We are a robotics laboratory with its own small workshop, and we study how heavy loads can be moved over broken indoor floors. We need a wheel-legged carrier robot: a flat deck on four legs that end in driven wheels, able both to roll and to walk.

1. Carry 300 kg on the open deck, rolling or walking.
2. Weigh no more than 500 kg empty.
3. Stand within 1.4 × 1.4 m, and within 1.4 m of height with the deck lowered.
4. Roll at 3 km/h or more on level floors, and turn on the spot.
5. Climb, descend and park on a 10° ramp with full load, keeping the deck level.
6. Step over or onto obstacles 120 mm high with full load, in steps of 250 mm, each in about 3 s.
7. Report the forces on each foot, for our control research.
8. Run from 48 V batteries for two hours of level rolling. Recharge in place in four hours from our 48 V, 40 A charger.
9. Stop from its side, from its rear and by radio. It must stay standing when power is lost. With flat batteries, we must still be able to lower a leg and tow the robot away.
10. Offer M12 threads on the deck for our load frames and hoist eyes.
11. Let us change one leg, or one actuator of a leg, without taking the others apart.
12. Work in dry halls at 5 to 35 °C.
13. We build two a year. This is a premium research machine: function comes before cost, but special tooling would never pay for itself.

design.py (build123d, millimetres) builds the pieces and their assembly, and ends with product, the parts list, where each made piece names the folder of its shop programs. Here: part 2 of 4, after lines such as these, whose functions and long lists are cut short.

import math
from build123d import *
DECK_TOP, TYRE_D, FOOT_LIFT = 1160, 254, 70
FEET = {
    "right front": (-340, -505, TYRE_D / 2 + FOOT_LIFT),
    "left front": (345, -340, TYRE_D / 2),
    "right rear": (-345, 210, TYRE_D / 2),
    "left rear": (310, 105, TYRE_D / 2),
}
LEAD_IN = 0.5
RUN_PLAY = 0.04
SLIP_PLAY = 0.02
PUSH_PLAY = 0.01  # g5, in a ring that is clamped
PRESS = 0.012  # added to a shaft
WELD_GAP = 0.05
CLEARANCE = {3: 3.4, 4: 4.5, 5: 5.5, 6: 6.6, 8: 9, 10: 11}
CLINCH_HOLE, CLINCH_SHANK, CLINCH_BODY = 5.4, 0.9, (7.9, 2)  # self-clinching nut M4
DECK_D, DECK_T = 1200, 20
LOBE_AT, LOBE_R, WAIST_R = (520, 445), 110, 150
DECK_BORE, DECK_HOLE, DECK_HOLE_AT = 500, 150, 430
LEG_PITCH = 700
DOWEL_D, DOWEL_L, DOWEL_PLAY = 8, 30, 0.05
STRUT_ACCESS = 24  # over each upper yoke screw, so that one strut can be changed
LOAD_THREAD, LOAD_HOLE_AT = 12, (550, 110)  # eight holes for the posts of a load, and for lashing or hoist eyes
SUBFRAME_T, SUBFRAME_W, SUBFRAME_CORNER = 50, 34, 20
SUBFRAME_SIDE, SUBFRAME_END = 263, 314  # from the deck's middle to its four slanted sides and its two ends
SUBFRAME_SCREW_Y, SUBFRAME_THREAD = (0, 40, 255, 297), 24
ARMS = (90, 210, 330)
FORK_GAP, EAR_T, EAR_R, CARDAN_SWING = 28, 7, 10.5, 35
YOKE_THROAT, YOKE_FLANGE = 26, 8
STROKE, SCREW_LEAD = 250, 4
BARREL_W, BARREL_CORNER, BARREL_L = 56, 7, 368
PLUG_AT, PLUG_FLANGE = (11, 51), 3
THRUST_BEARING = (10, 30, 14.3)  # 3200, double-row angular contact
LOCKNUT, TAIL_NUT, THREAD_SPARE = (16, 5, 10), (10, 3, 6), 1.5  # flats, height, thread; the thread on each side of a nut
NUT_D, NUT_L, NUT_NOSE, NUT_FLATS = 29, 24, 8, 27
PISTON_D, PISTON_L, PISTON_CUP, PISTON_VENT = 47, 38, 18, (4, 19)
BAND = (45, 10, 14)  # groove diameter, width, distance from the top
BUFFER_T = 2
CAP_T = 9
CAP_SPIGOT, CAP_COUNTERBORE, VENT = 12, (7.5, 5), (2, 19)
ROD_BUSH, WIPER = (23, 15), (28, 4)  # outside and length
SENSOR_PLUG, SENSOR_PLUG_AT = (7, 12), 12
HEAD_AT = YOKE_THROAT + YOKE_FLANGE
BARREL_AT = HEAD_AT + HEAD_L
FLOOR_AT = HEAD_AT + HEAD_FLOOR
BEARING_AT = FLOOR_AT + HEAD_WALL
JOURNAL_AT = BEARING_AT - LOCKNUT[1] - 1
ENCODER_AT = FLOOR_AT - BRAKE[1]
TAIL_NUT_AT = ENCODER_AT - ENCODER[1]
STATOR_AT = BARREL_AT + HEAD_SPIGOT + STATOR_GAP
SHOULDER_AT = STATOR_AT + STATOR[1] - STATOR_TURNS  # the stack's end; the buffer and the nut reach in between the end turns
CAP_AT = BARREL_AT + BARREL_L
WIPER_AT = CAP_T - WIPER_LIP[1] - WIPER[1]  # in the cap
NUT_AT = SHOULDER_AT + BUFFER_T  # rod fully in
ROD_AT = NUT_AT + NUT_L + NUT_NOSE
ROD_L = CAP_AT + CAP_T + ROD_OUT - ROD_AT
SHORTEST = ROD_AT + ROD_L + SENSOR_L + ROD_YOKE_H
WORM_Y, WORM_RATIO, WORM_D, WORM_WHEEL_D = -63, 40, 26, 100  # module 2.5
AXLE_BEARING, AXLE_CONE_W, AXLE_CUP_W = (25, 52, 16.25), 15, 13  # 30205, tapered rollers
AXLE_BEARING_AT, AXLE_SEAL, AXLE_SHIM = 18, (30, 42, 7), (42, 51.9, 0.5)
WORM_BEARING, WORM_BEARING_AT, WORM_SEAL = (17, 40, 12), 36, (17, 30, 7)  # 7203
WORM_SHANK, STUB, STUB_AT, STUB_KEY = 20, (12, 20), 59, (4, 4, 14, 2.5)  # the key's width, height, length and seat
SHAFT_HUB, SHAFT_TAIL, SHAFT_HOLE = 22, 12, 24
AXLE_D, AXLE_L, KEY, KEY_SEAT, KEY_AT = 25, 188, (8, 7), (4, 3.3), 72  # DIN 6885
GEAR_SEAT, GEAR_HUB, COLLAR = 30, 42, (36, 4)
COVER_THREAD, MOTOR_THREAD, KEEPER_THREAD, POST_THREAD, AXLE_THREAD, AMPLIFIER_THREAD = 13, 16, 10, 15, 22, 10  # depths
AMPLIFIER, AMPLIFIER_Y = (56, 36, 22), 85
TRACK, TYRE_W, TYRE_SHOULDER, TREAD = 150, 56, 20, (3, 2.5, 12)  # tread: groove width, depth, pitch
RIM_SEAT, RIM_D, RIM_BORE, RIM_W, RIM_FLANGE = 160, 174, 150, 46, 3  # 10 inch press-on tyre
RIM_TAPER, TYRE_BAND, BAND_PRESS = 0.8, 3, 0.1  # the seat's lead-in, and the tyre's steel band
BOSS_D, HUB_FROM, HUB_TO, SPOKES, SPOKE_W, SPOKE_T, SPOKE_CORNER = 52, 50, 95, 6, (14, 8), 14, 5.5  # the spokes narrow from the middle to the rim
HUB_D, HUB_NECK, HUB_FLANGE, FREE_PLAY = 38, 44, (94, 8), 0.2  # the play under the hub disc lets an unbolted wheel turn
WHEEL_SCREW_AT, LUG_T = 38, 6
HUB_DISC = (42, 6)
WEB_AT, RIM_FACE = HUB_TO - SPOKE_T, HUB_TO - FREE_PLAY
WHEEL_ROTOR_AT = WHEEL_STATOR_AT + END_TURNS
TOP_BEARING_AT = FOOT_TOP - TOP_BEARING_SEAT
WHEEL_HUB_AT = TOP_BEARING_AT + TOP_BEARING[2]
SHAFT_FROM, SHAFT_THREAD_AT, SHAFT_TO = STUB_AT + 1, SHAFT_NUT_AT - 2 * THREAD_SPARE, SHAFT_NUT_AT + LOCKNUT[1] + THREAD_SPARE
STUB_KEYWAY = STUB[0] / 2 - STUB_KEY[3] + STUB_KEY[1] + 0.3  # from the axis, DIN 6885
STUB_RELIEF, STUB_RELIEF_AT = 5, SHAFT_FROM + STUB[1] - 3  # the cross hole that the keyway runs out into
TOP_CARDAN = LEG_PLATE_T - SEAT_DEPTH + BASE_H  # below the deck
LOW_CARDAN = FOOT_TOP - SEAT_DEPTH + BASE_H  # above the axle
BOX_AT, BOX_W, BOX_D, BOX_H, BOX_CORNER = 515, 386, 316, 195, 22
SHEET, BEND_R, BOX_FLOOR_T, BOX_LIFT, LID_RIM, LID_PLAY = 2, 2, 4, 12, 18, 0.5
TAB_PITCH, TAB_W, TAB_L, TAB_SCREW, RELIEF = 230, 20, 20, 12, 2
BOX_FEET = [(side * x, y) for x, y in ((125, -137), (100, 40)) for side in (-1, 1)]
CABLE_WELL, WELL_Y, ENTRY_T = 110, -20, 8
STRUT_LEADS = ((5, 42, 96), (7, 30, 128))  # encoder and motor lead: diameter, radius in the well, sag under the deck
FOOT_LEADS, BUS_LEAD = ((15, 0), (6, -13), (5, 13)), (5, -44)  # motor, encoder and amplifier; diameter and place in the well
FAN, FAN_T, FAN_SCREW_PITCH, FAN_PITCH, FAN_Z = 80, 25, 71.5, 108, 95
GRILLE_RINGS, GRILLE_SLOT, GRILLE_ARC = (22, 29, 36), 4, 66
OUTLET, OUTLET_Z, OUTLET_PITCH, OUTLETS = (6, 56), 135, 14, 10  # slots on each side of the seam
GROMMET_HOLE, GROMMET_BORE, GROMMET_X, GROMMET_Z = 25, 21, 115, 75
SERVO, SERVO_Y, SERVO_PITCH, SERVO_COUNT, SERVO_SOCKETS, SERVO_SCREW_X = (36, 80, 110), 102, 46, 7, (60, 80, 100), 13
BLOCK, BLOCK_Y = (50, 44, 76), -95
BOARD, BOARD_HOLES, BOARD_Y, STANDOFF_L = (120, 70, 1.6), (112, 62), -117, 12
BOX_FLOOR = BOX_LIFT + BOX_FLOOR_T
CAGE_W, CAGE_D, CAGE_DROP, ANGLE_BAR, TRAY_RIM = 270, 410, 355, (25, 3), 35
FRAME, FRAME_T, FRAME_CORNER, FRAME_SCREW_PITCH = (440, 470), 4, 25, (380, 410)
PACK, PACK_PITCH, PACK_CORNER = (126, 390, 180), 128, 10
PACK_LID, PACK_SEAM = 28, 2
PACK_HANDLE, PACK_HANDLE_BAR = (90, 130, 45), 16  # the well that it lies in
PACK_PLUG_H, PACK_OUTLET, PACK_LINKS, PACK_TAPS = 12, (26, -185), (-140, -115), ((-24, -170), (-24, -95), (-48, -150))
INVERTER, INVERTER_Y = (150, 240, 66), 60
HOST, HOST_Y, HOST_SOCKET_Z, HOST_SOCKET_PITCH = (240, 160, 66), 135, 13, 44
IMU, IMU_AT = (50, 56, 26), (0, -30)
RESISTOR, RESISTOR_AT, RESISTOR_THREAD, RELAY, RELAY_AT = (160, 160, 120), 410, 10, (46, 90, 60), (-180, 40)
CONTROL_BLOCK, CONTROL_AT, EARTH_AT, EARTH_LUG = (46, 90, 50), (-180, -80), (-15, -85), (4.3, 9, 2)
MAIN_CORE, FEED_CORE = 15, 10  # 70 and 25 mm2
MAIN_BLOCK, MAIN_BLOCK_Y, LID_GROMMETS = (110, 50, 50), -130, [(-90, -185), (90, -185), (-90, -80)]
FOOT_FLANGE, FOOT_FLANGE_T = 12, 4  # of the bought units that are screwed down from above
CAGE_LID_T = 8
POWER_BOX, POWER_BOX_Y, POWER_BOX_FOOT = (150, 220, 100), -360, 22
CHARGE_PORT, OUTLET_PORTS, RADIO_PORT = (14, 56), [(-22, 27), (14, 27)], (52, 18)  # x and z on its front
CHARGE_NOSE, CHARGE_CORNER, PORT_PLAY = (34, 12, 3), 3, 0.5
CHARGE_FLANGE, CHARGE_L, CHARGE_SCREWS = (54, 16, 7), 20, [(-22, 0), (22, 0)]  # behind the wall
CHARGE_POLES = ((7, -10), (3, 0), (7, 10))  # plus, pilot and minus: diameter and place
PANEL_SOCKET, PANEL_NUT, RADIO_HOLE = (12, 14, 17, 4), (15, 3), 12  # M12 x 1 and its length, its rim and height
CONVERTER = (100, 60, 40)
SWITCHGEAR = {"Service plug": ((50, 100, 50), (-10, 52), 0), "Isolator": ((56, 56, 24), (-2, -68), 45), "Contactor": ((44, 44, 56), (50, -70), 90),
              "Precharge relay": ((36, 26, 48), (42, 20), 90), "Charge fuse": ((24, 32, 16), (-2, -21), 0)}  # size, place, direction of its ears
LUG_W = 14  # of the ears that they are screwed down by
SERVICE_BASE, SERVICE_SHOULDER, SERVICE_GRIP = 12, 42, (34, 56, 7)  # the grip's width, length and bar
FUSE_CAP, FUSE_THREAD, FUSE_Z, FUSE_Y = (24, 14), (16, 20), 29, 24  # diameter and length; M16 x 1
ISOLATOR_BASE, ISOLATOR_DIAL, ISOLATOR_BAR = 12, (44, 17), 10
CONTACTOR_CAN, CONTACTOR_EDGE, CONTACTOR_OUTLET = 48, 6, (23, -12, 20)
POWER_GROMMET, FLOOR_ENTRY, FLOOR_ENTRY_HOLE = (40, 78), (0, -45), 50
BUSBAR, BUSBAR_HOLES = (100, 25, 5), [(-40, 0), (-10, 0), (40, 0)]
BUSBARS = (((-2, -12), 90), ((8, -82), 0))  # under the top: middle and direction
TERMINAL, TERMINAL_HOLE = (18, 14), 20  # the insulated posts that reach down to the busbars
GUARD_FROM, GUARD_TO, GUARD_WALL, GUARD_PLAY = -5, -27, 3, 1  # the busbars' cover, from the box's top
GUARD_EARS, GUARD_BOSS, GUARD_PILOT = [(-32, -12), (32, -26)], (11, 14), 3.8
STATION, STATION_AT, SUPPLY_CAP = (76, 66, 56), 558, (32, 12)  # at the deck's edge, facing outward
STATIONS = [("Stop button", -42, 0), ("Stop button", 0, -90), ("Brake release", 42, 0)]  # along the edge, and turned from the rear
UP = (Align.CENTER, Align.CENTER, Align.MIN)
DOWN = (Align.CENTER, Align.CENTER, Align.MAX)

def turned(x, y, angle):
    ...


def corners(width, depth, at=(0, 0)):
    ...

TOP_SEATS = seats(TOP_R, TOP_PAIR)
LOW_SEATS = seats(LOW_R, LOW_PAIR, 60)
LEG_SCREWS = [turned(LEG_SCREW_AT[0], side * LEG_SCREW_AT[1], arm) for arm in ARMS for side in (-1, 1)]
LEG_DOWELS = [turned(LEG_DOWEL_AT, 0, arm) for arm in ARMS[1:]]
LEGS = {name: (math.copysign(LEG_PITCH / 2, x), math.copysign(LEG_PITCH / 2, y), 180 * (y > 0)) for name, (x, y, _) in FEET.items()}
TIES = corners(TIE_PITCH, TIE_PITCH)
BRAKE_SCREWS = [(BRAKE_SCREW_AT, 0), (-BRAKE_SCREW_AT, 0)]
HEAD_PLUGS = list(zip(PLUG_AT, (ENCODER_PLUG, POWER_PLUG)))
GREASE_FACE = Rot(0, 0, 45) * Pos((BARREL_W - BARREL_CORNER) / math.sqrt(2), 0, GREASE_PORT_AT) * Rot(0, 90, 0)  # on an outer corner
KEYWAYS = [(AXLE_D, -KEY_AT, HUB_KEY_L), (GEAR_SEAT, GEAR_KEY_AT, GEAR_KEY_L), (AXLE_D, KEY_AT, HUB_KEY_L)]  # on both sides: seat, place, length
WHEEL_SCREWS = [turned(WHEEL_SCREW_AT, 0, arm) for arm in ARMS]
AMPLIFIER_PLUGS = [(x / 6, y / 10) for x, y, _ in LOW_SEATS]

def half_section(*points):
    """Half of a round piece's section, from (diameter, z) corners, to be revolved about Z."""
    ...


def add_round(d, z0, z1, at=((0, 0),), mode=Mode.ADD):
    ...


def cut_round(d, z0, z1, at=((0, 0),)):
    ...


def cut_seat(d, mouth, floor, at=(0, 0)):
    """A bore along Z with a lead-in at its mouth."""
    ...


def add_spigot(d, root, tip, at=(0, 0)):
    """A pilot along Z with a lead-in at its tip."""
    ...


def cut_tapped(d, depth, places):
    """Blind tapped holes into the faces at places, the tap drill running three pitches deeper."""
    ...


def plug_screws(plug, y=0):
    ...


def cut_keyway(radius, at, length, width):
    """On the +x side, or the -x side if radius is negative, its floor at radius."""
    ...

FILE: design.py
def make_motor_shaft():
    """Its hub slides on the worm's stub and is the rotor's shoulder, so the motor lifts off and frees the worm's seal.
    A nut clamps the upper bearing and the brake's and encoder's hubs on its tail."""
    with BuildPart() as shaft:
        add_spigot(SHAFT_HUB, WHEEL_ROTOR_AT, SHAFT_FROM)
        add_spigot(WORM_BEARING[0] - SLIP_PLAY, WHEEL_ROTOR_AT, TOP_BEARING_AT)
        add_spigot(SHAFT_TAIL - PUSH_PLAY, TOP_BEARING_AT, SHAFT_THREAD_AT)
        add_spigot(LOCKNUT[2], SHAFT_THREAD_AT, SHAFT_TO)  # M10 x 0.75
        cut_seat(STUB[0], SHAFT_FROM, SHAFT_FROM + STUB[1])
        with Locations((0, 0, SHAFT_FROM)):
            Box(STUB_KEYWAY, STUB_KEY[0], STUB_RELIEF_AT - SHAFT_FROM, align=(Align.MIN, Align.CENTER, Align.MIN), mode=Mode.SUBTRACT)
        with Locations(Plane.YZ * Pos(0, STUB_RELIEF_AT)):
            Cylinder(STUB_RELIEF / 2, SHAFT_HUB, align=UP, mode=Mode.SUBTRACT)
        with Locations((SHAFT_TAIL - 0.5, 0, WHEEL_HUB_AT - LEAD_IN)):
            Box(SHAFT_TAIL, SHAFT_TAIL, SHAFT_TO - WHEEL_HUB_AT, align=UP, mode=Mode.SUBTRACT)
    return shaft.part


def cut_keyed_bore(d, z0, z1):
    cut_seat(d, z0, z1)
    with Locations((0, 0, z0)):
        Box(d + 2 * KEY_SEAT[1], KEY[0], z1 - z0, align=UP, mode=Mode.SUBTRACT)


def make_worm_wheel():
    with BuildPart() as wheel:
        add_round(WORM_WHEEL_D - 0.4, -11, 11)  # 40 teeth in a bronze rim on a steel hub, at their pitch diameter
        add_round(GEAR_HUB, COLLAR[1] - AXLE_BEARING_AT, AXLE_BEARING_AT)
        cut_keyed_bore(GEAR_SEAT, COLLAR[1] - AXLE_BEARING_AT, AXLE_BEARING_AT)
    return wheel.part


def make_axle():
    """The worm wheel and one cone stop on its collar; the other cone stops on the worm wheel."""
    cone = AXLE_BEARING_AT + AXLE_CONE_W
    with BuildPart() as axle:
        Cylinder((AXLE_D - SLIP_PLAY) / 2, AXLE_L)
        chamfer(axle.edges().filter_by(GeomType.CIRCLE), 1)
        Cylinder((AXLE_D + PRESS) / 2, 2 * cone)
        add_round(COLLAR[0], -AXLE_BEARING_AT, COLLAR[1] - AXLE_BEARING_AT)
        add_spigot(GEAR_SEAT - PUSH_PLAY, COLLAR[1] - AXLE_BEARING_AT, AXLE_BEARING_AT - LEAD_IN)
        for d, at, length in KEYWAYS:
            for side in (-1, 1):
                cut_keyway(side * (d / 2 - KEY_SEAT[0]), at, length, KEY[0])
        cut_tapped(10, AXLE_THREAD, [Pos(0, 0, AXLE_L / 2), Pos(0, 0, -AXLE_L / 2) * Rot(180, 0, 0)])
    return axle.part


def spoke_window(boss):
    """The opening between two spokes, about the X axis, from the diameter boss to the rim."""
    (root, tip), reach = SPOKE_W, RIM_BORE / 2
    with BuildSketch() as ring:
        Circle(reach)
        Circle(boss / 2, mode=Mode.SUBTRACT)
        for side in (-1, 1):
            spoke = [(0, root / 2), (0, -root / 2), (reach, -tip / 2), (reach, tip / 2)]
            Polygon(*[turned(*p, side * 180 / SPOKES) for p in spoke], align=None, mode=Mode.SUBTRACT)
    with BuildSketch() as window:
        add(ring.sketch.faces().sort_by(SortBy.AREA)[0])
        fillet(window.vertices().filter_by(lambda v: abs(v.Y) > 1), SPOKE_CORNER)
    return window.sketch


def make_rim():
    """z runs outward along the axle. The tyre is pressed over the taper and the knurled seat, up to the flange; every other window has a lug for a screw."""
    inner, outer = (TRACK - RIM_W) / 2, (TRACK + RIM_W) / 2
    with BuildPart() as rim:
        revolve(half_section((0, WEB_AT), (RIM_BORE, WEB_AT), (RIM_BORE, inner), (RIM_SEAT - 2 * RIM_TAPER, inner), (RIM_SEAT, inner + RIM_FLANGE),
                             (RIM_SEAT, outer - RIM_FLANGE), (RIM_D, outer - RIM_FLANGE), (RIM_D, outer),
                             (RIM_SEAT, outer), (RIM_SEAT - 2 * (outer - RIM_FACE), RIM_FACE), (0, RIM_FACE)), Axis.Z)
        for arm in ARMS:
            for boss, angle, floor in ((BOSS_D, arm + 60, WEB_AT), (BOSS_D, arm, WEB_AT + LUG_T), (HUB_FLANGE[0], arm, WEB_AT)):
                extrude(Pos(0, 0, floor) * Rot(0, 0, angle) * spoke_window(boss), amount=RIM_FACE - floor, dir=(0, 0, 1), mode=Mode.SUBTRACT)
        cut_round(CLEARANCE[8], WEB_AT, RIM_FACE, WHEEL_SCREWS)
        cut_seat(HUB_D, WEB_AT, RIM_FACE)
    return rim.part


def make_hub():
    """Takes the two keys in steel. The rim is bolted to its flange; with those screws out, it runs on the greased spigot, for towing."""
    flange, thick = HUB_FLANGE
    with BuildPart() as hub:
        add_round(HUB_NECK, HUB_FROM, WEB_AT)
        add_round(flange, WEB_AT - thick, WEB_AT)
        add_spigot(HUB_D - RUN_PLAY, WEB_AT, HUB_TO)
        cut_round(8, WEB_AT - thick, WEB_AT, WHEEL_SCREWS)  # M8
        cut_keyed_bore(AXLE_D, HUB_FROM, HUB_TO)
    return hub.part


def make_hub_disc():
    """The axle's end bolt draws it against the hub; it also shuts the rim in."""
    d, thick = HUB_DISC
    with BuildPart() as disc:
        add_round(d, 0, thick)
        chamfer(disc.edges().group_by(Axis.Z)[-1], 1)
        cut_round(CLEARANCE[10], 0, thick)
    return disc.part


def make_tyre_band():
    """The steel band that the tread is vulcanised on."""
    with BuildPart() as band:
        Cylinder(RIM_SEAT / 2 + TYRE_BAND, RIM_W - 2 * RIM_FLANGE)
        Hole((RIM_SEAT - BAND_PRESS) / 2)
    return band.part


def make_tyre():
    bead, (groove, depth, pitch) = RIM_W / 2 - RIM_FLANGE, TREAD
    with BuildPart() as tyre:
        with BuildSketch(Plane.XZ) as section:
            wall = [(RIM_SEAT / 2 + TYRE_BAND, bead), (RIM_D / 2, bead), (RIM_D / 2 + 8, TYRE_W / 2), (TYRE_D / 2, TYRE_W / 2)]
            Polygon(*[(r, -z) for r, z in wall], *wall[::-1], align=None)
            fillet(section.vertices().group_by(Axis.X)[-1], TYRE_SHOULDER)
            with Locations(*[(TYRE_D / 2, k * pitch) for k in (-1, 0, 1)]):
                Rectangle(2 * depth, groove, mode=Mode.SUBTRACT)
        revolve(axis=Axis.Z)
    return tyre.part


# Body: deck, drive boxes, battery cage and power box


def on_legs(points):
    return [(x + u, y + v) for x, y, angle in LEGS.values() for u, v in (turned(*p, angle) for p in points)]


def box_angle(leg):
    return math.degrees(math.atan2(LEGS[leg][1], LEGS[leg][0])) - 90


def flange_screws(size, at=(0, 0)):
    """Of a unit with a flange on each side."""
    return [(at[0] + side * (size[0] + FOOT_FLANGE) / 2, at[1]) for side in (-1, 1)]


def base_screws(size, at=(0, 0)):
    """Of a unit with two tapped holes in its base."""
    return [(at[0], at[1] + side * size[1] * 0.35) for side in (-1, 1)]


FRAME_SCREWS = corners(*FRAME_SCREW_PITCH)
POWER_BOX_HOLES = corners(POWER_BOX[0] + POWER_BOX_FOOT, POWER_BOX[1] / 2, (0, POWER_BOX[1] / 8))
POWER_BOX_SCREWS = [(x, y + POWER_BOX_Y) for x, y in POWER_BOX_HOLES]
BOX_SCREWS = [turned(x, y + BOX_AT, box_angle(leg)) for leg in LEGS for x, y in BOX_FEET]
LID_SCREWS = corners(BOX_W - 2 * TAB_SCREW, TAB_PITCH)
SERVOS = [((k - SERVO_COUNT // 2) * SERVO_PITCH, SERVO_Y) for k in range(SERVO_COUNT)]
FANS = [-FAN_PITCH / 2, FAN_PITCH / 2]
PACKS = [(-PACK_PITCH / 2, 0), (PACK_PITCH / 2, 0)]
LID_UNITS = {"Host computer": (HOST, (0, HOST_Y)), "Attitude sensor": (IMU, IMU_AT),
             "Safety relay": (RELAY, RELAY_AT), "Control block": (CONTROL_BLOCK, CONTROL_AT), "Main block": (MAIN_BLOCK, (0, MAIN_BLOCK_Y))}
LID_THREADS = [EARTH_AT, *(p for size, at in LID_UNITS.values() for p in flange_screws(size, at))]
STATION_SCREWS = [turned(*p, angle) for _, x, angle in STATIONS for p in base_screws(STATION, (x, STATION_AT))]
RESISTOR_SCREWS = [(RESISTOR_AT, x) for x, _ in flange_screws(RESISTOR)]
LOAD_HOLES = [at for x, y in (LOAD_HOLE_AT, LOAD_HOLE_AT[::-1]) for at in corners(2 * x, 2 * y)]


def subframe_x(side, y):
    """On a line that runs along the leg plates' inner edges, at the distance side from the deck's middle."""
    return (side - y * math.sin(math.radians(30))) / math.cos(math.radians(30))


SUBFRAME_SCREWS = sorted({at for y in SUBFRAME_SCREW_Y for at in corners(2 * subframe_x(SUBFRAME_SIDE - SUBFRAME_W / 2, y), 2 * y)})


def subframe_outline():
    with BuildSketch() as outline:
        for inset, mode in ((0, Mode.ADD), (SUBFRAME_W, Mode.SUBTRACT)):
            end = SUBFRAME_END - inset
            half = [(subframe_x(SUBFRAME_SIDE - inset, abs(y)), y) for y in (-end, 0, end)]
            Polygon(*half, *[(-x, -y) for x, y in half], align=None, mode=mode)
        fillet(outline.vertices(), SUBFRAME_CORNER)
    return outline.sketch


def make_subframe():
    """A steel ring under the deck, between the leg plates: it takes the bending between the legs. z = 0 is its top."""
    with BuildPart() as frame:
        extrude(subframe_outline(), amount=SUBFRAME_T, dir=(0, 0, -1))
        cut_tapped(10, SUBFRAME_THREAD, [Pos(*at) for at in SUBFRAME_SCREWS])
    return frame.part


def deck_outline():
    with BuildSketch() as outline:
        Circle(DECK_D / 2)
        with GridLocations(2 * LOBE_AT[0], 2 * LOBE_AT[1], 2, 2):
            Circle(LOBE_R)
        fillet([v for v in outline.vertices() if abs(math.hypot(v.X, v.Y) - DECK_D / 2) < 0.01 and abs(v.Y) > 1], WAIST_R)
        Circle(DECK_BORE / 2, mode=Mode.SUBTRACT)
        with PolarLocations(DECK_HOLE_AT, 4):
            Circle(DECK_HOLE / 2, mode=Mode.SUBTRACT)
        with GridLocations(LEG_PITCH, LEG_PITCH, 2, 2):
            Circle(DECK_HOLE / 2, mode=Mode.SUBTRACT)
        with Locations(*on_legs([seat[:2] for seat in TOP_SEATS])):
            Circle(STRUT_ACCESS / 2, mode=Mode.SUBTRACT)
    return outline.sketch


def make_deck():
    """z = 0 is its top."""
    with BuildPart() as deck:
        extrude(deck_outline(), amount=DECK_T, dir=(0, 0, -1))
        cut_round(CLEARANCE[8], -DECK_T, 0, on_legs(LEG_SCREWS))
        cut_round(DOWEL_D + DOWEL_PLAY, -DECK_T, 0, on_legs(LEG_DOWELS))
        cut_round(8, -DECK_T, 0, FRAME_SCREWS)  # M8
        cut_round(6, -DECK_T, 0, BOX_SCREWS + POWER_BOX_SCREWS)  # M6
        cut_round(CLEARANCE[4], -DECK_T, 0, STATION_SCREWS)
        cut_round(CLEARANCE[10], -DECK_T, 0, SUBFRAME_SCREWS)
        cut_round(LOAD_THREAD, -DECK_T, 0, LOAD_HOLES)  # M12
        cut_tapped(4, RESISTOR_THREAD, [Pos(*at) for at in RESISTOR_SCREWS])
    return deck.part


def box_outline(grow=0, z=0):
    with BuildSketch(Plane.XY.offset(z)) as outline:
        RectangleRounded(BOX_W + 2 * grow, BOX_D + 2 * grow, BOX_CORNER + grow)
    return outline.sketch


def cut_seam():
    """The gap of the butt weld, in the middle of the box's inner side."""
    Box(2 * WELD_GAP, BOX_D, BOX_H, align=(Align.CENTER, Align.MAX, Align.MIN), mode=Mode.SUBTRACT)


def fan_grille():
    """Rings of slots and the four screw holes."""
    with BuildSketch() as grille:
        for radius in GRILLE_RINGS:
            arc = GRILLE_ARC - math.degrees(GRILLE_SLOT / radius)
            for k in range(4):
                SlotArc(Edge.make_circle(radius, start_angle=45 + 90 * k - arc / 2, end_angle=45 + 90 * k + arc / 2), GRILLE_SLOT)
        with GridLocations(FAN_SCREW_PITCH, FAN_SCREW_PITCH, 2, 2):
            Circle(CLEARANCE[5] / 2)
    return grille.sketch


def inner_wall_cuts():
    """Air outlets and cable holes, about the seam; y is the height above the deck."""
    with BuildSketch() as cuts:
        with Locations(*[(side * (k + 1.5) * OUTLET_PITCH, OUTLET_Z) for side in (-1, 1) for k in range(OUTLETS)]):
            SlotOverall(OUTLET[1], OUTLET[0], 90)
        with Locations((-GROMMET_X, GROMMET_Z), (GROMMET_X, GROMMET_Z)):
            Circle(GROMMET_HOLE / 2)
    return cuts.sketch


def bent_strip(plane, *points):
    """The section of a sheet whose middle line runs through points, with the shop's radius at each bend."""
    with BuildSketch() as section:
        with BuildLine():
            FilletPolyline(*points, radius=BEND_R + SHEET / 2)
        trace(line_width=SHEET)
    return plane * section.sketch.clean()


def make_box_wall():
    """One strip, rolled round four corners and butt-welded in the middle of the inner side; the fans sit at +x."""
    top = BOX_H - SHEET
    with BuildPart() as wall:
        extrude(box_outline(0, BOX_LIFT), amount=top - BOX_LIFT)
        extrude(box_outline(-SHEET), amount=top, mode=Mode.SUBTRACT)
        with Locations(*[(x, y, top) for x, y in corners(BOX_W, TAB_PITCH)]):
            Box(4 * SHEET, TAB_W + 2 * RELIEF, SHEET + BEND_R + RELIEF, align=DOWN, mode=Mode.SUBTRACT)
        for x, y in corners(BOX_W - SHEET, TAB_PITCH):
            tip = math.copysign(BOX_W / 2 - TAB_L, x)
            extrude(bent_strip(Plane.XZ.offset(y), (x, top - 5 * SHEET), (x, top - SHEET / 2), (tip, top - SHEET / 2)), amount=TAB_W / 2, both=True)
        cut_round(CLINCH_HOLE, top - SHEET, top, LID_SCREWS)
        for y in FANS:
            extrude(Plane.YZ.offset(BOX_W / 2) * Pos(y, FAN_Z) * fan_grille(), amount=SHEET, both=True, mode=Mode.SUBTRACT)
        extrude(Plane.XZ.offset(BOX_D / 2) * inner_wall_cuts(), amount=SHEET, both=True, mode=Mode.SUBTRACT)
        cut_seam()
    return wall.part


def make_mirrored_box_wall():
    with BuildPart() as wall:
        add(make_box_wall())
        mirror(about=Plane.YZ, mode=Mode.REPLACE)
    return wall.part


SERVO_SCREWS = [(side * SERVO_SCREW_X, side * (SERVO[1] + FOOT_FLANGE) / 2) for side in (-1, 1)]
FLOOR_HOLES = [(x + u, y + v) for x, y in SERVOS for u, v in SERVO_SCREWS] + flange_screws(BLOCK, (GROMMET_X, BLOCK_Y))
STANDOFFS = corners(*BOARD_HOLES, (0, BOARD_Y))
STANDOFF_D = 4.2


def make_box_floor():
    with BuildPart() as floor:
        extrude(box_outline(-SHEET - WELD_GAP, BOX_LIFT), amount=BOX_FLOOR_T)
        cut_round(CABLE_WELL, BOX_LIFT, BOX_FLOOR, [(0, WELL_Y)])
        cut_round(CLEARANCE[6], BOX_LIFT, BOX_FLOOR, BOX_FEET)
        cut_round(4, BOX_LIFT, BOX_FLOOR, FLOOR_HOLES)  # M4
        cut_round(STANDOFF_D, BOX_LIFT, BOX_FLOOR, STANDOFFS)
    return floor.part


def make_box_lid():
    with BuildPart() as lid:
        extrude(box_outline(LID_PLAY + SHEET, BOX_H - SHEET), amount=SHEET)
        cut_round(CLEARANCE[4], BOX_H - SHEET, BOX_H, LID_SCREWS)
    return lid.part


def make_lid_rim():
    with BuildPart() as rim:
        extrude(box_outline(LID_PLAY + SHEET, BOX_H - SHEET), amount=-LID_RIM)
        extrude(box_outline(LID_PLAY), amount=BOX_H, mode=Mode.SUBTRACT)
        cut_seam()
    return rim.part


def make_leg_board():
    with BuildPart() as board:
        Box(*BOARD, align=UP)
        cut_round(3.2, 0, BOARD[2], corners(*BOARD_HOLES))
    return board.part


def make_cage_frame():
    """z = 0 lies on the deck."""
    with BuildPart() as frame:
        with BuildSketch():
            RectangleRounded(*FRAME, FRAME_CORNER)
            Rectangle(CAGE_W + 2 * WELD_GAP, CAGE_D + 2 * WELD_GAP, mode=Mode.SUBTRACT)
        extrude(amount=FRAME_T)
        cut_round(CLEARANCE[8], 0, FRAME_T, FRAME_SCREWS)
    return frame.part


def make_cage_post():
    side, wall = ANGLE_BAR
    with BuildPart() as post:
        with BuildSketch():
            Polygon((0, 0), (side, 0), (side, wall), (wall, wall), (wall, side), (0, side), align=None)
        extrude(amount=CAGE_DROP + FRAME_T)
    return post.part


def rail_length(side):
    return side - 2 * (ANGLE_BAR[0] + WELD_GAP)


def make_cage_rail(side):
    """Butt-welded between two posts on a side of that length; y = 0 is its outer face."""
    width, wall = ANGLE_BAR
    with BuildPart() as rail:
        Box(rail_length(side), wall, width, align=(Align.CENTER, Align.MIN, Align.MIN))
    return rail.part


def add_pan(width, depth, height, foot=0):
    """A sheet on z = 0 with four sides folded up to height (down, if negative); the two long sides may end in a foot."""
    x, y, z = (width - SHEET) / 2, (depth - SHEET) / 2, math.copysign(SHEET / 2, height)
    side = [(x, z), (x, height - z), (width / 2 + foot, height - z)] if foot else [(x, z), (x, height)]
    inset = 2 * (SHEET + BEND_R + RELIEF / 2)
    extrude(bent_strip(Plane.XZ, *[(-u, v) for u, v in side[::-1]], *side), amount=(depth - inset) / 2, both=True)
    extrude(bent_strip(Plane.YZ, (-y, height), (-y, z), (y, z), (y, height)), amount=(width - inset) / 2, both=True)


TRAY = (CAGE_W - 2 * ANGLE_BAR[1], CAGE_D - 2 * ANGLE_BAR[1], TRAY_RIM)
PACK_SCREWS = [p for at in PACKS for p in base_screws(PACK, at)]


def make_tray():
    with BuildPart() as tray:
        add_pan(*TRAY)
        cut_round(CLEARANCE[8], 0, SHEET, PACK_SCREWS)
    return tray.part


def make_cage_lid():
    """Closes the cage, and carries the computer, the attitude sensor and the distribution."""
    with BuildPart() as lid:
        with BuildSketch():
            RectangleRounded(*FRAME, FRAME_CORNER)
        extrude(amount=CAGE_LID_T)
        cut_round(CLEARANCE[8], 0, CAGE_LID_T, FRAME_SCREWS)
        cut_round(4, 0, CAGE_LID_T, LID_THREADS)  # M4
        cut_round(CLEARANCE[4], 0, CAGE_LID_T, INVERTER_SCREWS)
        cut_round(GROMMET_HOLE, 0, CAGE_LID_T, LID_GROMMETS)
    return lid.part


INVERTER_HOLES = [(side * INVERTER[0] * 0.4, INVERTER[1] / 6) for side in (-1, 1)]
INVERTER_SCREWS = [(x, INVERTER_Y - y) for x, y in INVERTER_HOLES]
SWITCH_SCREWS = [(x + u, y + v) for size, (x, y), angle in SWITCHGEAR.values() for u, v in (turned(*p, angle) for p in flange_screws(size))]
CONVERTER_HOLES = [(side * CONVERTER[0] * 0.35, 0) for side in (-1, 1)]
CONVERTER_SCREWS = [(y, -POWER_BOX[2] / 2) for y, _ in CONVERTER_HOLES]  # y and z on the +x side
BUSBAR_POINTS = [(x + u, y + v) for (x, y), angle in BUSBARS for u, v in (turned(*at, angle) for at in BUSBAR_HOLES)]
# Each unit's posts, from its own middle; one hole of the second busbar is spare.
POSTS = {piece: [turned(u - x, v - y, -angle) for u, v in BUSBAR_POINTS if abs(u - x) < size[0] / 2 and abs(v - y) < size[1] / 2]
         for piece, (size, (x, y), angle) in SWITCHGEAR.items()}
POST_HOLES = [(x + u, y + v) for piece, (_, (x, y), angle) in SWITCHGEAR.items() for u, v in (turned(*p, angle) for p in POSTS[piece])]
SERVICE_PLUG = SWITCHGEAR["Service plug"][0]
FUSE_FACES = [Pos(0, -SERVICE_PLUG[1] / 2, FUSE_Z) * Rot(90, 0, 0), Pos(-SERVICE_PLUG[0] / 2, FUSE_Y, FUSE_Z) * Rot(0, -90, 0)]  # on its front and its side


def power_ports():
    """The cut-outs in the power box's front; y is the height above its floor."""
    with BuildSketch() as ports:
        with Locations(CHARGE_PORT):
            RectangleRounded(CHARGE_NOSE[0] + PORT_PLAY, CHARGE_NOSE[1] + PORT_PLAY, CHARGE_CORNER)
            with Locations(*CHARGE_SCREWS):
                Circle(CLEARANCE[3] / 2)
        with Locations(*OUTLET_PORTS):
            Circle((PANEL_SOCKET[0] + PORT_PLAY) / 2)
        with Locations(RADIO_PORT):
            Circle(RADIO_HOLE / 2)
    return ports.sketch


def make_power_box():
    """z = 0 is its top; its two feet are screwed to the deck through its floor."""
    width, depth, height = POWER_BOX
    with BuildPart() as box:
        add_pan(width, depth, -height, POWER_BOX_FOOT)
        cut_round(CLEARANCE[6], -height, SHEET - height, POWER_BOX_HOLES)
        cut_round(CLINCH_HOLE, -SHEET, 0, SWITCH_SCREWS)
        cut_round(GROMMET_HOLE, -SHEET, 0, [POWER_GROMMET])
        cut_round(TERMINAL_HOLE, -SHEET, 0, POST_HOLES)
        cut_round(CLEARANCE[5], -SHEET, 0, GUARD_EARS)
        extrude(Plane.XZ.offset(depth / 2) * Pos(0, -height) * power_ports(), amount=SHEET, both=True, mode=Mode.SUBTRACT)
        with Locations(*[Plane.YZ.offset(width / 2) * Pos(*at) for at in CONVERTER_SCREWS]):
            Hole(CLEARANCE[4] / 2, SHEET)
    return box.part

def power_floor_outline():
    with BuildSketch() as outline:
        RectangleRounded(POWER_BOX[0] + 2 * POWER_BOX_FOOT, POWER_BOX[1], BEND_R)
        with Locations(FLOOR_ENTRY):
            Circle(FLOOR_ENTRY_HOLE / 2, mode=Mode.SUBTRACT)
        with Locations(*POWER_BOX_HOLES):
            Circle(CLEARANCE[6] / 2, mode=Mode.SUBTRACT)
    return outline.sketch


def make_power_floor():
    """Shuts the power box over the deck's hole; z = 0 lies on the deck."""
    with BuildPart() as floor:
        extrude(power_floor_outline(), amount=SHEET, dir=(0, 0, 1))
    return floor.part


def round_busbars(margin, z):
    with BuildSketch(Plane.XY.offset(z)) as outline:
        with Locations(*[Location(at, angle) for at, angle in BUSBARS]):
            RectangleRounded(BUSBAR[0] + 2 * margin, BUSBAR[1] + 2 * margin, margin)
    return outline.sketch


def make_busbar_cover():
    """A pocket for each bar with its screws, and a wall between them; it stays on the box when that is lifted. z = 0 is the box's top."""
    (boss, length), (bar_x, _) = GUARD_BOSS, BUSBARS[0][0]
    with BuildPart() as cover:
        extrude(round_busbars(GUARD_PLAY + GUARD_WALL, GUARD_TO), amount=GUARD_FROM - GUARD_TO)
        with BuildSketch(Plane.XY.offset(GUARD_FROM)):
            for x, y in GUARD_EARS:
                SlotCenterPoint(((x + bar_x) / 2, y), (x, y), boss + 1)
        extrude(amount=-2 * GUARD_WALL)
        add_round(boss, -SHEET - length, -SHEET, GUARD_EARS)
        extrude(round_busbars(GUARD_PLAY, GUARD_TO + GUARD_WALL), amount=-GUARD_TO, mode=Mode.SUBTRACT)
        cut_round(GUARD_PILOT, -SHEET - length, -SHEET, GUARD_EARS)
    return cover.part


def make_busbar():
    """z = 0 bears on the posts."""
    with BuildPart() as bar:
        Box(*BUSBAR, align=DOWN)
        cut_round(CLEARANCE[8], -BUSBAR[2], 0, BUSBAR_HOLES)
    return bar.part


# Bought electrical units; each stands on z = 0


def make_grommet(hole, bore, sheet):
    with BuildPart() as grommet:
        revolve(half_section((bore, -2), (hole + 1, -2), (hole + 2, 0), (hole, 0), (hole, sheet), (hole + 2, sheet), (hole + 1, sheet + 2), (bore, sheet + 2)), Axis.Z)
    return grommet.part


def make_gripping_grommet(ways, hole=GROMMET_HOLE):
    with BuildPart() as grommet:
        add(make_grommet(hole, hole - 4, SHEET))
        add_round(hole - 2, -2, SHEET + 2)
        for d, *at in ways:
            cut_round(d, -2, SHEET + 2, [at])
    return grommet.part


def make_cable_entry():
    """Shuts the well, and grips each of the leg's cables."""
    with BuildPart() as entry:
        add(make_grommet(CABLE_WELL, CABLE_WELL - 6, BOX_FLOOR_T))
        add_round(CABLE_WELL - 4, -2, BOX_FLOOR_T + ENTRY_T)
        ways = [(d, turned(radius, 0, math.degrees(math.atan2(y, x)))) for d, radius, _ in STRUT_LEADS for x, y, _ in TOP_SEATS]
        for d, at in [*ways, *((d, (x, 0)) for d, x in FOOT_LEADS), (BUS_LEAD[0], (0, BUS_LEAD[1]))]:
            cut_round(d, -2, BOX_FLOOR_T + ENTRY_T, [at])
    return entry.part


def add_case(size, corner=3):
    with BuildSketch() as outline:
        RectangleRounded(size[0], size[1], corner)
    extrude(outline.sketch, amount=size[2])


def add_flanges(size):
    Box(size[0] + 2 * FOOT_FLANGE, size[1] - 8, FOOT_FLANGE_T, align=UP)
    cut_round(CLEARANCE[4], 0, FOOT_FLANGE_T, flange_screws(size))


def make_flanged_unit(size):
    with BuildPart() as unit:
        add_case(size)
        add_flanges(size)
    return unit.part


def add_mounting(piece):
    """The two round ears of a unit on the power box, and its posts down to the busbars."""
    size = SWITCHGEAR[piece][0]
    with BuildSketch() as ears:
        SlotCenterToCenter(size[0] + FOOT_FLANGE, LUG_W)
    extrude(ears.sketch, amount=FOOT_FLANGE_T)
    cut_round(CLEARANCE[4], 0, FOOT_FLANGE_T, flange_screws(size))
    if POSTS[piece]:
        add_round(TERMINAL[0], -TERMINAL[1], 0, POSTS[piece])
        cut_round(8, -TERMINAL[1], 0, POSTS[piece])  # M8


def make_service_plug():
    """A socket with sloped shoulders and two bosses for the control fuses; the plug with the main fuse is drawn out by the grip on top."""
    (width, depth, height), (grip_w, grip_l, bar) = SERVICE_PLUG, SERVICE_GRIP
    with BuildPart() as plug:
        add_case((width, depth, SERVICE_BASE), 8)
        add_case((width - 4, depth - 12, SERVICE_SHOULDER), 10)
        chamfer(plug.edges().group_by(Axis.Z)[-1], 5)
        add_case((grip_w, grip_l, height), bar)
        chamfer(plug.edges().group_by(Axis.Z)[-1], 2)
        with BuildSketch(Plane.XY.offset(height)):
            RectangleRounded(grip_w - bar, grip_l - bar, bar / 2)
            Rectangle(bar, grip_l, mode=Mode.SUBTRACT)
        extrude(amount=SERVICE_SHOULDER - height, mode=Mode.SUBTRACT)
        with Locations(*FUSE_FACES):
            Cylinder(FUSE_CAP[0] / 2, FUSE_THREAD[1], align=DOWN)
            Cylinder(FUSE_THREAD[0] / 2, FUSE_THREAD[1] + THREAD_SPARE, align=DOWN, mode=Mode.SUBTRACT)
        add_mounting("Service plug")
    return plug.part


def make_fuse_holder():
    """With its fluted cap; z = 0 bears on the boss."""
    d, height = FUSE_CAP
    with BuildPart() as holder:
        add_round(d, 0, height)
        chamfer(holder.edges().group_by(Axis.Z)[-1], 2)
        cut_round(4, 3, height, [turned(d / 2 + 1, 0, 45 * k) for k in range(8)])
        add_round(FUSE_THREAD[0], -FUSE_THREAD[1], 0)
    return holder.part


def make_isolator():
    """A low round battery switch, with a bar across its dial."""
    (d, _, height), (dial, dial_top) = SWITCHGEAR["Isolator"][0], ISOLATOR_DIAL
    with BuildPart() as isolator:
        revolve(half_section((0, 0), (d, 0), (d, ISOLATOR_BASE - 3), (d - 6, ISOLATOR_BASE), (dial, ISOLATOR_BASE), (dial - 2, dial_top), (0, dial_top)), Axis.Z)
        with BuildSketch():
            SlotOverall(dial - 4, ISOLATOR_BAR, 90)
        extrude(amount=height)
        chamfer(isolator.edges().group_by(Axis.Z)[-1], 2)
        add_mounting("Isolator")
    return isolator.part


def make_contactor():
    """A sealed round can, with the coil's lead in its cap and a boot over its outgoing terminal."""
    (d, _, height), (reach, y, z) = SWITCHGEAR["Contactor"][0], CONTACTOR_OUTLET
    with BuildPart() as contactor:
        add_round(d, 0, CONTACTOR_CAN)
        fillet(contactor.edges().group_by(Axis.Z)[-1], CONTACTOR_EDGE)
        add_round(d - 3 * CONTACTOR_EDGE, 0, height)
        chamfer(contactor.edges().group_by(Axis.Z)[-1], CONTACTOR_EDGE / 2)
        with Locations(Plane.YZ * Pos(y, z)):
            Cylinder(MAIN_CORE / 2 + 1.5, reach, align=UP)
        add_mounting("Contactor")
    return contactor.part


def make_capped_unit(piece):
    """A relay or fuse holder: a base under a narrower cap with a rounded top."""
    width, depth, height = SWITCHGEAR[piece][0]
    with BuildPart() as unit:
        add_case((width - 2, depth - 2, height), 5)
        fillet(unit.edges().group_by(Axis.Z)[-1], 3)
        add_case((width, depth, 2 * FOOT_FLANGE_T), 5)
        add_mounting(piece)
    return unit.part


def make_amplifier():
    """The six sensors' leads and its own are plugged in on top."""
    with BuildPart() as amplifier:
        add(make_flanged_unit(AMPLIFIER))
        add_round(SENSOR_PLUG[0], AMPLIFIER[2], AMPLIFIER[2] + SENSOR_PLUG[1], [(0, 0), *AMPLIFIER_PLUGS])
    return amplifier.part


def make_brake_resistor():
    """Its fan draws air through the deck's hole under it, and blows it out of the guard's top."""
    width, depth, height = RESISTOR
    with BuildPart() as resistor:
        add(make_flanged_unit(RESISTOR))
        with Locations((0, 0, height)), GridLocations(width / 10, 0, 8, 1):
            Box(6, depth - 30, 4, align=DOWN, mode=Mode.SUBTRACT)
    return resistor.part


def make_battery_pack():
    """A handle lies sunk in its lid; every lead has a touch-proof plug."""
    top, (x, y) = PACK[2], PACK_OUTLET
    with BuildPart() as pack:
        add_case(PACK, PACK_CORNER)
        chamfer(pack.edges().group_by(Axis.Z)[-1], PACK_SEAM)
        with BuildSketch(Plane.XY.offset(top - PACK_LID)):
            Rectangle(2 * PACK[0], 2 * PACK[1])
            RectangleRounded(PACK[0] - PACK_SEAM, PACK[1] - PACK_SEAM, PACK_CORNER - PACK_SEAM / 2, mode=Mode.SUBTRACT)
        extrude(amount=-PACK_SEAM, mode=Mode.SUBTRACT)
        cut_round(8, 0, 20, base_screws(PACK))  # M8
        with Locations((0, 0, top)):
            Box(*PACK_HANDLE, align=DOWN, mode=Mode.SUBTRACT)
            Box(PACK_HANDLE_BAR, PACK_HANDLE[1], PACK_HANDLE_BAR / 2, align=DOWN)
        add_round(MAIN_CORE + 4, top, top + PACK_PLUG_H, [(-x, y), (x, y), *((0, v) for v in PACK_LINKS)])
        add_round(FEED_CORE, top, top + PACK_PLUG_H, PACK_TAPS)
    return pack.part


def make_charge_socket():
    """A flat touch-proof socket; z = 0 bears on the inside of the wall, and its nose looks through."""
    width, height, nose = CHARGE_NOSE
    with BuildPart() as socket:
        with BuildSketch(Plane.XY.offset(nose)):
            RectangleRounded(width, height, CHARGE_CORNER)
        extrude(amount=-nose - CHARGE_L)
        with BuildSketch():
            RectangleRounded(*CHARGE_FLANGE[:2], CHARGE_CORNER)
        extrude(amount=-CHARGE_FLANGE[2])
        cut_round(3, -CHARGE_FLANGE[2], 0, CHARGE_SCREWS)  # M3
        for d, x in CHARGE_POLES:
            cut_round(d, -CHARGE_L / 2, nose, [(x, 0)])
    return socket.part


def make_panel_socket():
    """z = 0 bears on the outside of the wall."""
    d, length, rim, height = PANEL_SOCKET
    with BuildPart() as socket:
        add_round(d, -length, 0)
        add_spigot(rim, 0, height)
        cut_seat(d - 3, height, -height)
    return socket.part


def make_tapped_unit(size, screws=(), d=4):
    with BuildPart() as unit:
        add_case(size)
        if screws:
            cut_round(d, 0, 2.5 * d, screws)
    return unit.part


def make_servo_drive():
    """Motor, feedback and bus sockets face -y; the supply terminal is on top. It is screwed down from above by two feet."""
    width, depth, height = SERVO
    with BuildPart() as drive:
        add_case(SERVO)
        with Locations(*[(0, -depth / 2, z) for z in SERVO_SOCKETS]):
            Box(16, 16, 12)
        with Locations((width / 2, 0, height / 2)), GridLocations(0, 8, 1, 8):
            Box(16, 4, height - 30, mode=Mode.SUBTRACT)
        with Locations((0, 0, height)):
            Box(20, 14, 8, align=UP)
        Box(width, depth + 2 * FOOT_FLANGE, FOOT_FLANGE_T, align=UP)
        cut_round(CLEARANCE[4], 0, FOOT_FLANGE_T, SERVO_SCREWS)
    return drive.part


def make_fan():
    with BuildPart() as fan:
        add_case((FAN, FAN, FAN_T), 4)
        cut_round(FAN - 4, 0, FAN_T)
        add_round(FAN * 0.4, 0, FAN_T - 2)
        for size in ((FAN - 2, 3), (3, FAN - 2)):
            Box(*size, 2.5, align=UP)
        with Locations((0, 0, FAN_T / 2 + 1)), PolarLocations(FAN * 0.31, 7):
            Box(FAN * 0.27, 17, 1.2, rotation=(40, 0, 0))
        cut_round(3.8, 0, FAN_T, corners(FAN_SCREW_PITCH, FAN_SCREW_PITCH))
    return fan.part


def make_host_computer():
    """A fanless box computer with its sockets toward -y."""
    width, depth, height = HOST
    with BuildPart() as host:
        add_case(HOST, 6)
        add_flanges(HOST)
        with Locations((0, 0, height)), GridLocations(9, 0, 21, 1):
            Box(4, depth, 5, align=DOWN, mode=Mode.SUBTRACT)
        with Locations((-width / 6, -depth / 2, height * 0.68)):
            Box(width / 2, 6, 18, mode=Mode.SUBTRACT)
        with Locations((0, -depth / 2, HOST_SOCKET_Z)), GridLocations(HOST_SOCKET_PITCH, 0, 5, 1):
            Box(22, 12, 10)
    return host.part


def make_attitude_sensor():
    with BuildPart() as sensor:
        add_case(IMU)
        add_flanges(IMU)
        with Locations(Plane.ZX.offset(IMU[1] / 2) * Pos(IMU[2] / 2, 0)):
            Cylinder(7, 10, align=UP)
        with Locations(Plane.ZY.offset(IMU[0] / 2) * Pos(IMU[2] * 2 / 3, -IMU[1] / 4)):
            Cylinder(5, 10, align=UP)  # supply
    return sensor.part


def mushroom():
    """Half the section of a stop button's collar and head, standing on z = 0."""
    return half_section((0, 0), (29, 0), (29, 6), (24, 6), (24, 16), (40, 16), (40, 24), (30, 30), (0, 32))


STATION_FACE = Plane.XZ.offset(-STATION[1] / 2).location * Pos(0, STATION[2] / 2) * Rot(180, 0, 0)


def make_stop_button():
    """Its head faces +y."""
    with BuildPart() as button:
        add(make_tapped_unit(STATION, base_screws(STATION)))
        revolve(STATION_FACE * mushroom(), Axis((0, 0, STATION[2] / 2), (0, 1, 0)))
    return button.part


def make_brake_release():
    """A key selector and a shrouded hold-to-run button face +y; the socket for an outside 24 V supply is on top, under its cap."""
    width, _, height = STATION
    with BuildPart() as station:
        add(make_tapped_unit(STATION, base_screws(STATION)))
        selector, button = (STATION_FACE * Pos(side * width / 4, 0) for side in (-1, 1))
        with Locations(selector, button):
            Cylinder(14.5, 10, align=UP)
        with Locations(selector):
            Box(3, 20, 26, align=UP)
        with Locations(button * Pos(0, 0, 7)):
            Cylinder(12, 3, align=UP, mode=Mode.SUBTRACT)
        add_spigot(SUPPLY_CAP[0], height, height + SUPPLY_CAP[1])
    return station.part


def make_tapping_screw(d, length):
    with BuildPart() as screw:
        revolve(half_section((0, -length), (1, -length), (d, 0.8 * d - length), (d, 0), (1.9 * d, 0), (1.9 * d, 0.48 * d), (1.27 * d, 0.83 * d), (0, 0.83 * d)), Axis.Z)
    return screw.part


# Assembly: where each copy sits, what it moves with, how it is held, and when it goes in

places, struts, bodies = {}, {}, {"body": []}
joins, joints, loops, couples, stops, drives, cables = [], [], [], [], [], [], []
FLIP = Rot(180, 0, 0)
X, Y, Z = Vector(1, 0, 0), Vector(0, 1, 0), Vector(0, 0, 1)


def put(piece, place, body="body"):
    places.setdefault(piece, []).append(place)
    copy = f"{piece}-{len(places[piece])}"
    bodies.setdefault(body, []).append(copy)
    return copy


def spot(frame, *point):
    return list((frame * Pos(*point)).position) if point else list(frame.position)


def way(frame, direction):
    return list((frame * Pos(direction)).position - frame.position)


def step(copies, frame, direction, travel):
    return {"put": [copies] if isinstance(copies, str) else list(copies), "from": way(frame, direction), "travel": travel}


def group(name, steps, frame, direction, travel):
    return [{"group": name, "steps": steps}, step("@" + name, frame, direction, travel)]


def hinge(name, on, moves, frame, axis):
    joints.append({"name": name, "type": "hinge", "on": on, "moves": moves, "at": spot(frame), "axis": way(frame, axis)})


def cardan_hinge(name, on, moves, frame, straight, drawn):
    """One axis of a cardan, along the frame's X; it stands turned from the direction straight to the direction drawn."""
    angle = math.degrees(math.atan2(Vector(way(frame, X)).dot(straight.cross(drawn)), straight.dot(drawn)))
    hinge(name, on, moves, frame, X)
    joints[-1]["range"] = [-CARDAN_SWING - angle, CARDAN_SWING - angle]


def leg_frame(leg):
    x, y, angle = LEGS[leg]
    return Pos(x, y, DECK_TOP - DECK_T) * Rot(0, 0, angle)


def foot_frame(leg, at=None, steer=0):
    return Pos(at or FEET[leg]) * Rot(0, 0, LEGS[leg][2] + steer)


def cardan_frames(leg, k, foot):
    """The base yokes at both ends of strut k, each with its pin along X, which points away from the leg's middle."""
    (x, y, arm), (u, v, low_arm) = TOP_SEATS[k], LOW_SEATS[k - 1]
    return leg_frame(leg) * Pos(x, y, -TOP_CARDAN) * Rot(0, 0, arm), foot * Pos(u, v, LOW_CARDAN) * Rot(0, 0, low_arm) * FLIP


def strut_length(leg, k, foot):
    top, low = cardan_frames(leg, k, foot)
    return (low.position - top.position).length


def build_cardan(base, fork, yoke, plate, cross, strut):
    """A block on two crossed pins between the base yoke and the strut's yoke; plate, cross and strut are bodies."""
    block_frame = Plane(base.position, x_dir=way(base, X), z_dir=Vector(way(base, X)).cross(Vector(way(fork, X)))).location
    base_yoke = put("Base yoke", base, plate)
    block = put("Cross block", block_frame, cross)
    pin = put("Cross pin", block_frame * Rot(0, 90, 0), cross)
    lock = put("Lock pin", block_frame * Rot(90, 0, 0), cross)
    joins.append([lock, block, "press"])

    def bushes(piece, frame, ears, body):
        pair = {side: put(piece, frame * Rot(0, 90 * side, 0) * Pos(0, 0, FORK_GAP / 2), body) for side in (-1, 1)}
        joins.extend([bush, ears, "press"] for bush in pair.values())
        return [step(bush, frame, -X * side, EAR_T + 1) for side, bush in pair.items()]

    return [*bushes("Yoke bush", fork, yoke, strut), step(block, fork, -Z, 30),
            *group(f"{cross} base", [{"put": [base_yoke]}, *bushes("Base bush", base, base_yoke, plate)], base, Z, 50), step(pin, base, X, 50), step(lock, fork, X, 50)]


def fit_plug(piece, size, face, body):
    """Gives the steps for a socket and its two screws."""
    screws = [put("Plug screw" if size[3] == 3 else "Flange screw", face * Pos(*at, PLUG_FLANGE), body) for at in plug_screws(size)]
    return [step(put(piece, face, body), face, Z, 10), step(screws, face, Z, 15)]


def build_strut(leg, k):
    """One electric cylinder with both cardans. Gives its steps."""
    name, foot = f"{leg} {k + 1}", f"{leg} foot"
    case, spindle, slider, top_cross, low_cross = (f"{name} {part}" for part in ("barrel", "screw", "rod", "upper cross", "lower cross"))
    top, low = cardan_frames(leg, k, foot_frame(leg))
    along = low.position - top.position
    out = along.length - SHORTEST
    frame = Plane(top.position, x_dir=Vector(way(top, X)).cross(along), z_dir=along).location
    rod_frame = Plane(top.position, x_dir=Vector(way(low, X)).cross(along), z_dir=along).location * Pos(0, 0, out)
    at, on_rod = lambda z: frame * Pos(0, 0, z), lambda z: rod_frame * Pos(0, 0, z)
    struts[leg, k] = at(HEAD_AT), on_rod(ROD_AT + ROD_L)

    yoke, head, barrel, cap = (put(piece, at(z), case) for piece, z in (("Cylinder yoke", 0), ("Head", HEAD_AT), ("Barrel", BARREL_AT), ("Front cap", CAP_AT)))
    stator = put("Cylinder stator", at(STATOR_AT), case)
    outer, inner = put("Thrust bearing outer", at(BEARING_AT), case), put("Thrust bearing inner", at(BEARING_AT), spindle)
    ring = put("Thrust ring", at(BEARING_AT + THRUST_BEARING[2]), case)
    screw, rotor = put("Ball screw", at(SHOULDER_AT), spindle), put("Cylinder rotor", at(SHOULDER_AT), spindle)
    locknut, tail_nut = put("Locknut", at(BEARING_AT) * FLIP, spindle), put("Tail nut", at(TAIL_NUT_AT) * FLIP, spindle)
    top_buffer = put("Upper buffer", at(SHOULDER_AT), spindle)
    brake = [put("Cylinder brake", at(FLOOR_AT) * FLIP, case), put("Cylinder brake hub", at(JOURNAL_AT) * FLIP, spindle)]
    encoder = [put("Cylinder encoder", at(ENCODER_AT) * FLIP, case), put("Cylinder encoder hub", at(ENCODER_AT) * FLIP, spindle)]
    brake_screws = [put("Brake screw", at(TAIL_NUT_AT) * Pos(*p) * FLIP, case) for p in BRAKE_SCREWS]
    plug_steps = [s for piece, (z, size) in zip(("Encoder plug", "Cylinder plug"), HEAD_PLUGS)
                  for s in fit_plug(piece, size, at(HEAD_AT + z) * Pos(0, -BARREL_W / 2) * Rot(90, 0, 0), case)]
    port = at(BARREL_AT) * GREASE_FACE
    grease_plug, breather = put("Grease plug", port, case), put("Breather", at(CAP_AT + CAP_T) * Pos(0, -VENT[1]), case)
    ties = [put("Tie screw", at(YOKE_THROAT) * Pos(*p) * FLIP, case) for p in TIES]
    cap_screws = [put("Cap screw", at(CAP_AT + CAP_T - CAP_COUNTERBORE[1]) * Pos(*p), case) for p in TIES]
    bush = put("Rod bush", at(CAP_AT + WIPER_AT - ROD_BUSH[1]), case)
    wiper = put("Wiper", at(CAP_AT + WIPER_AT), case)
    low_buffer = put("Lower buffer", at(CAP_AT - CAP_SPIGOT - BUFFER_T), case)
    nut = put("Ball nut", on_rod(NUT_AT), slider)
    piston = put("Piston", on_rod(NUT_AT + NUT_L - PISTON_CUP), slider)
    band = put("Guide band", on_rod(NUT_AT + NUT_L - PISTON_CUP + BAND[2]), slider)
    rod, sensor = put("Rod", on_rod(ROD_AT), slider), put("Force sensor", on_rod(ROD_AT + ROD_L), slider)
    rod_yoke = put("Rod yoke", on_rod(SHORTEST) * FLIP, slider)
    joins.extend([[stator, barrel, "glue"], [rotor, screw, "glue"], [top_buffer, rotor, "glue"], [bush, cap, "press"], [low_buffer, cap, "glue"]])

    # Nut, piston and rod are locked together in the open; barrel and head then go over the screw's tail.
    # The thrust bearing is a push fit; its threaded ring and its locknut clamp it without play.
    steps = [
        {"put": [screw, nut]},
        *group(f"{name} ram", [{"put": [piston]}, {"put": [band], "in_place": "opened"}, step(rod, frame, Z, 20)], frame, Z, STROKE + 50 - out),
        step(top_buffer, frame, -Z, 110),
        step(rotor, frame, -Z, 110),
        *group(f"{name} tube", [{"put": [barrel]}, step(stator, frame, -Z, 60), step(grease_plug, port, Z, 10)], frame, -Z, CAP_AT),
        *group(f"{name} head", [{"put": [head]}, step([outer, inner], frame, Z, 25), step(ring, frame, Z, 10)], frame, -Z, 80),
        step(locknut, frame, -Z, 50),
        step(brake, frame, -Z, 50),
        step(encoder, frame, -Z, 40),
        step(brake_screws, frame, -Z, 55),
        step(tail_nut, frame, -Z, 10),
        *plug_steps,
        step(yoke, frame, -Z, 10),
        step(ties, frame, -Z, 90),
        *group(f"{name} nose", [{"put": [cap]}, step(bush, frame, Z, 25), step(wiper, frame, Z, 10), step(breather, frame, Z, 10), step(low_buffer, frame, -Z, 10)], frame, Z, out + 50),
        step(cap_screws, frame, Z, 20),
        step(sensor, frame, Z, 20),
        step(rod_yoke, frame, Z, 20),
    ]
    top_steps = build_cardan(top, frame, yoke, "body", top_cross, case)
    low_steps = build_cardan(low, on_rod(SHORTEST) * FLIP, rod_yoke, foot, low_cross, slider)

    top_block, low_block = (along - pin * along.dot(pin) for pin in (Vector(way(top, X)), Vector(way(low, X))))
    cardan_hinge(f"{name} upper swing", "body", top_cross, top, -Z, top_block)
    cardan_hinge(f"{name} upper lean", top_cross, case, frame, top_block, along)
    hinge(f"{name} screw", case, spindle, at(BEARING_AT), Z)
    # The rod twists in its bush as the foot steers; the cardans take the motor's reaction.
    joints.append({"name": name, "type": "turn-slide", "on": case, "moves": slider, "at": spot(at(CAP_AT)), "axis": way(frame, Z), "range": [-out, STROKE - out]})
    cardan_hinge(f"{name} lower lean", slider, low_cross, on_rod(SHORTEST), along, low_block)
    if k == 0:
        cardan_hinge(f"{name} lower swing", low_cross, foot, low, low_block, -Z)
    else:
        loops.extend({"between": [low_cross, foot], "at": spot(low, side * (FORK_GAP + EAR_T) / 2, 0, 0), "axis": way(low, X)} for side in (-1, 1))  # the pin in its two bearings
    couples.append({"follows": f"{name} screw", "drive": f"{name}.slide", "ratio": -360 / SCREW_LEAD, "between": [screw, nut], "unit": True})
    stops.extend([{"joint": f"{name}.slide", "at": -out, "between": [nut, top_buffer]}, {"joint": f"{name}.slide", "at": STROKE - out, "between": [piston, low_buffer]}])
    # 1.6 N m (3.1 peak) is 21 kPa in the air gap; the stator is bonded into the barrel, which cools it, and the drive derates on its thermistor.
    # On a 4 mm lead, 90% efficient: rated force up to 160 mm/s (2400 rpm, 400 W), and 250 mm/s at 3750 rpm. The 4 N m brake holds 6.3 kN.
    # Fully laden, a strut bears 290 N at rest, up to 2.1 kN in a step with the feet within 160 mm of their legs, 1.9 kN in steering to 45 degrees,
    # and 1.7 kN at the wheel's rated pull. For seconds it bears 2.9 kN with a foot 245 mm off or at rated pull steered 45 degrees,
    # and 3.1 to 4.1 kN on one tyre of a pair, until the foot has tilted onto both.
    # The nut (8.1 kN dynamic, 16 kN static) lasts 180 km of stroke at the rated force, and 2100 km at the 1 kN mean of laden walking.
    drives.append({"joint": f"{name}.slide", "by": [stator, rotor], "rated": 2260, "peak": 4380, "speed": 250, "brake": True})
    return steps + top_steps + low_steps
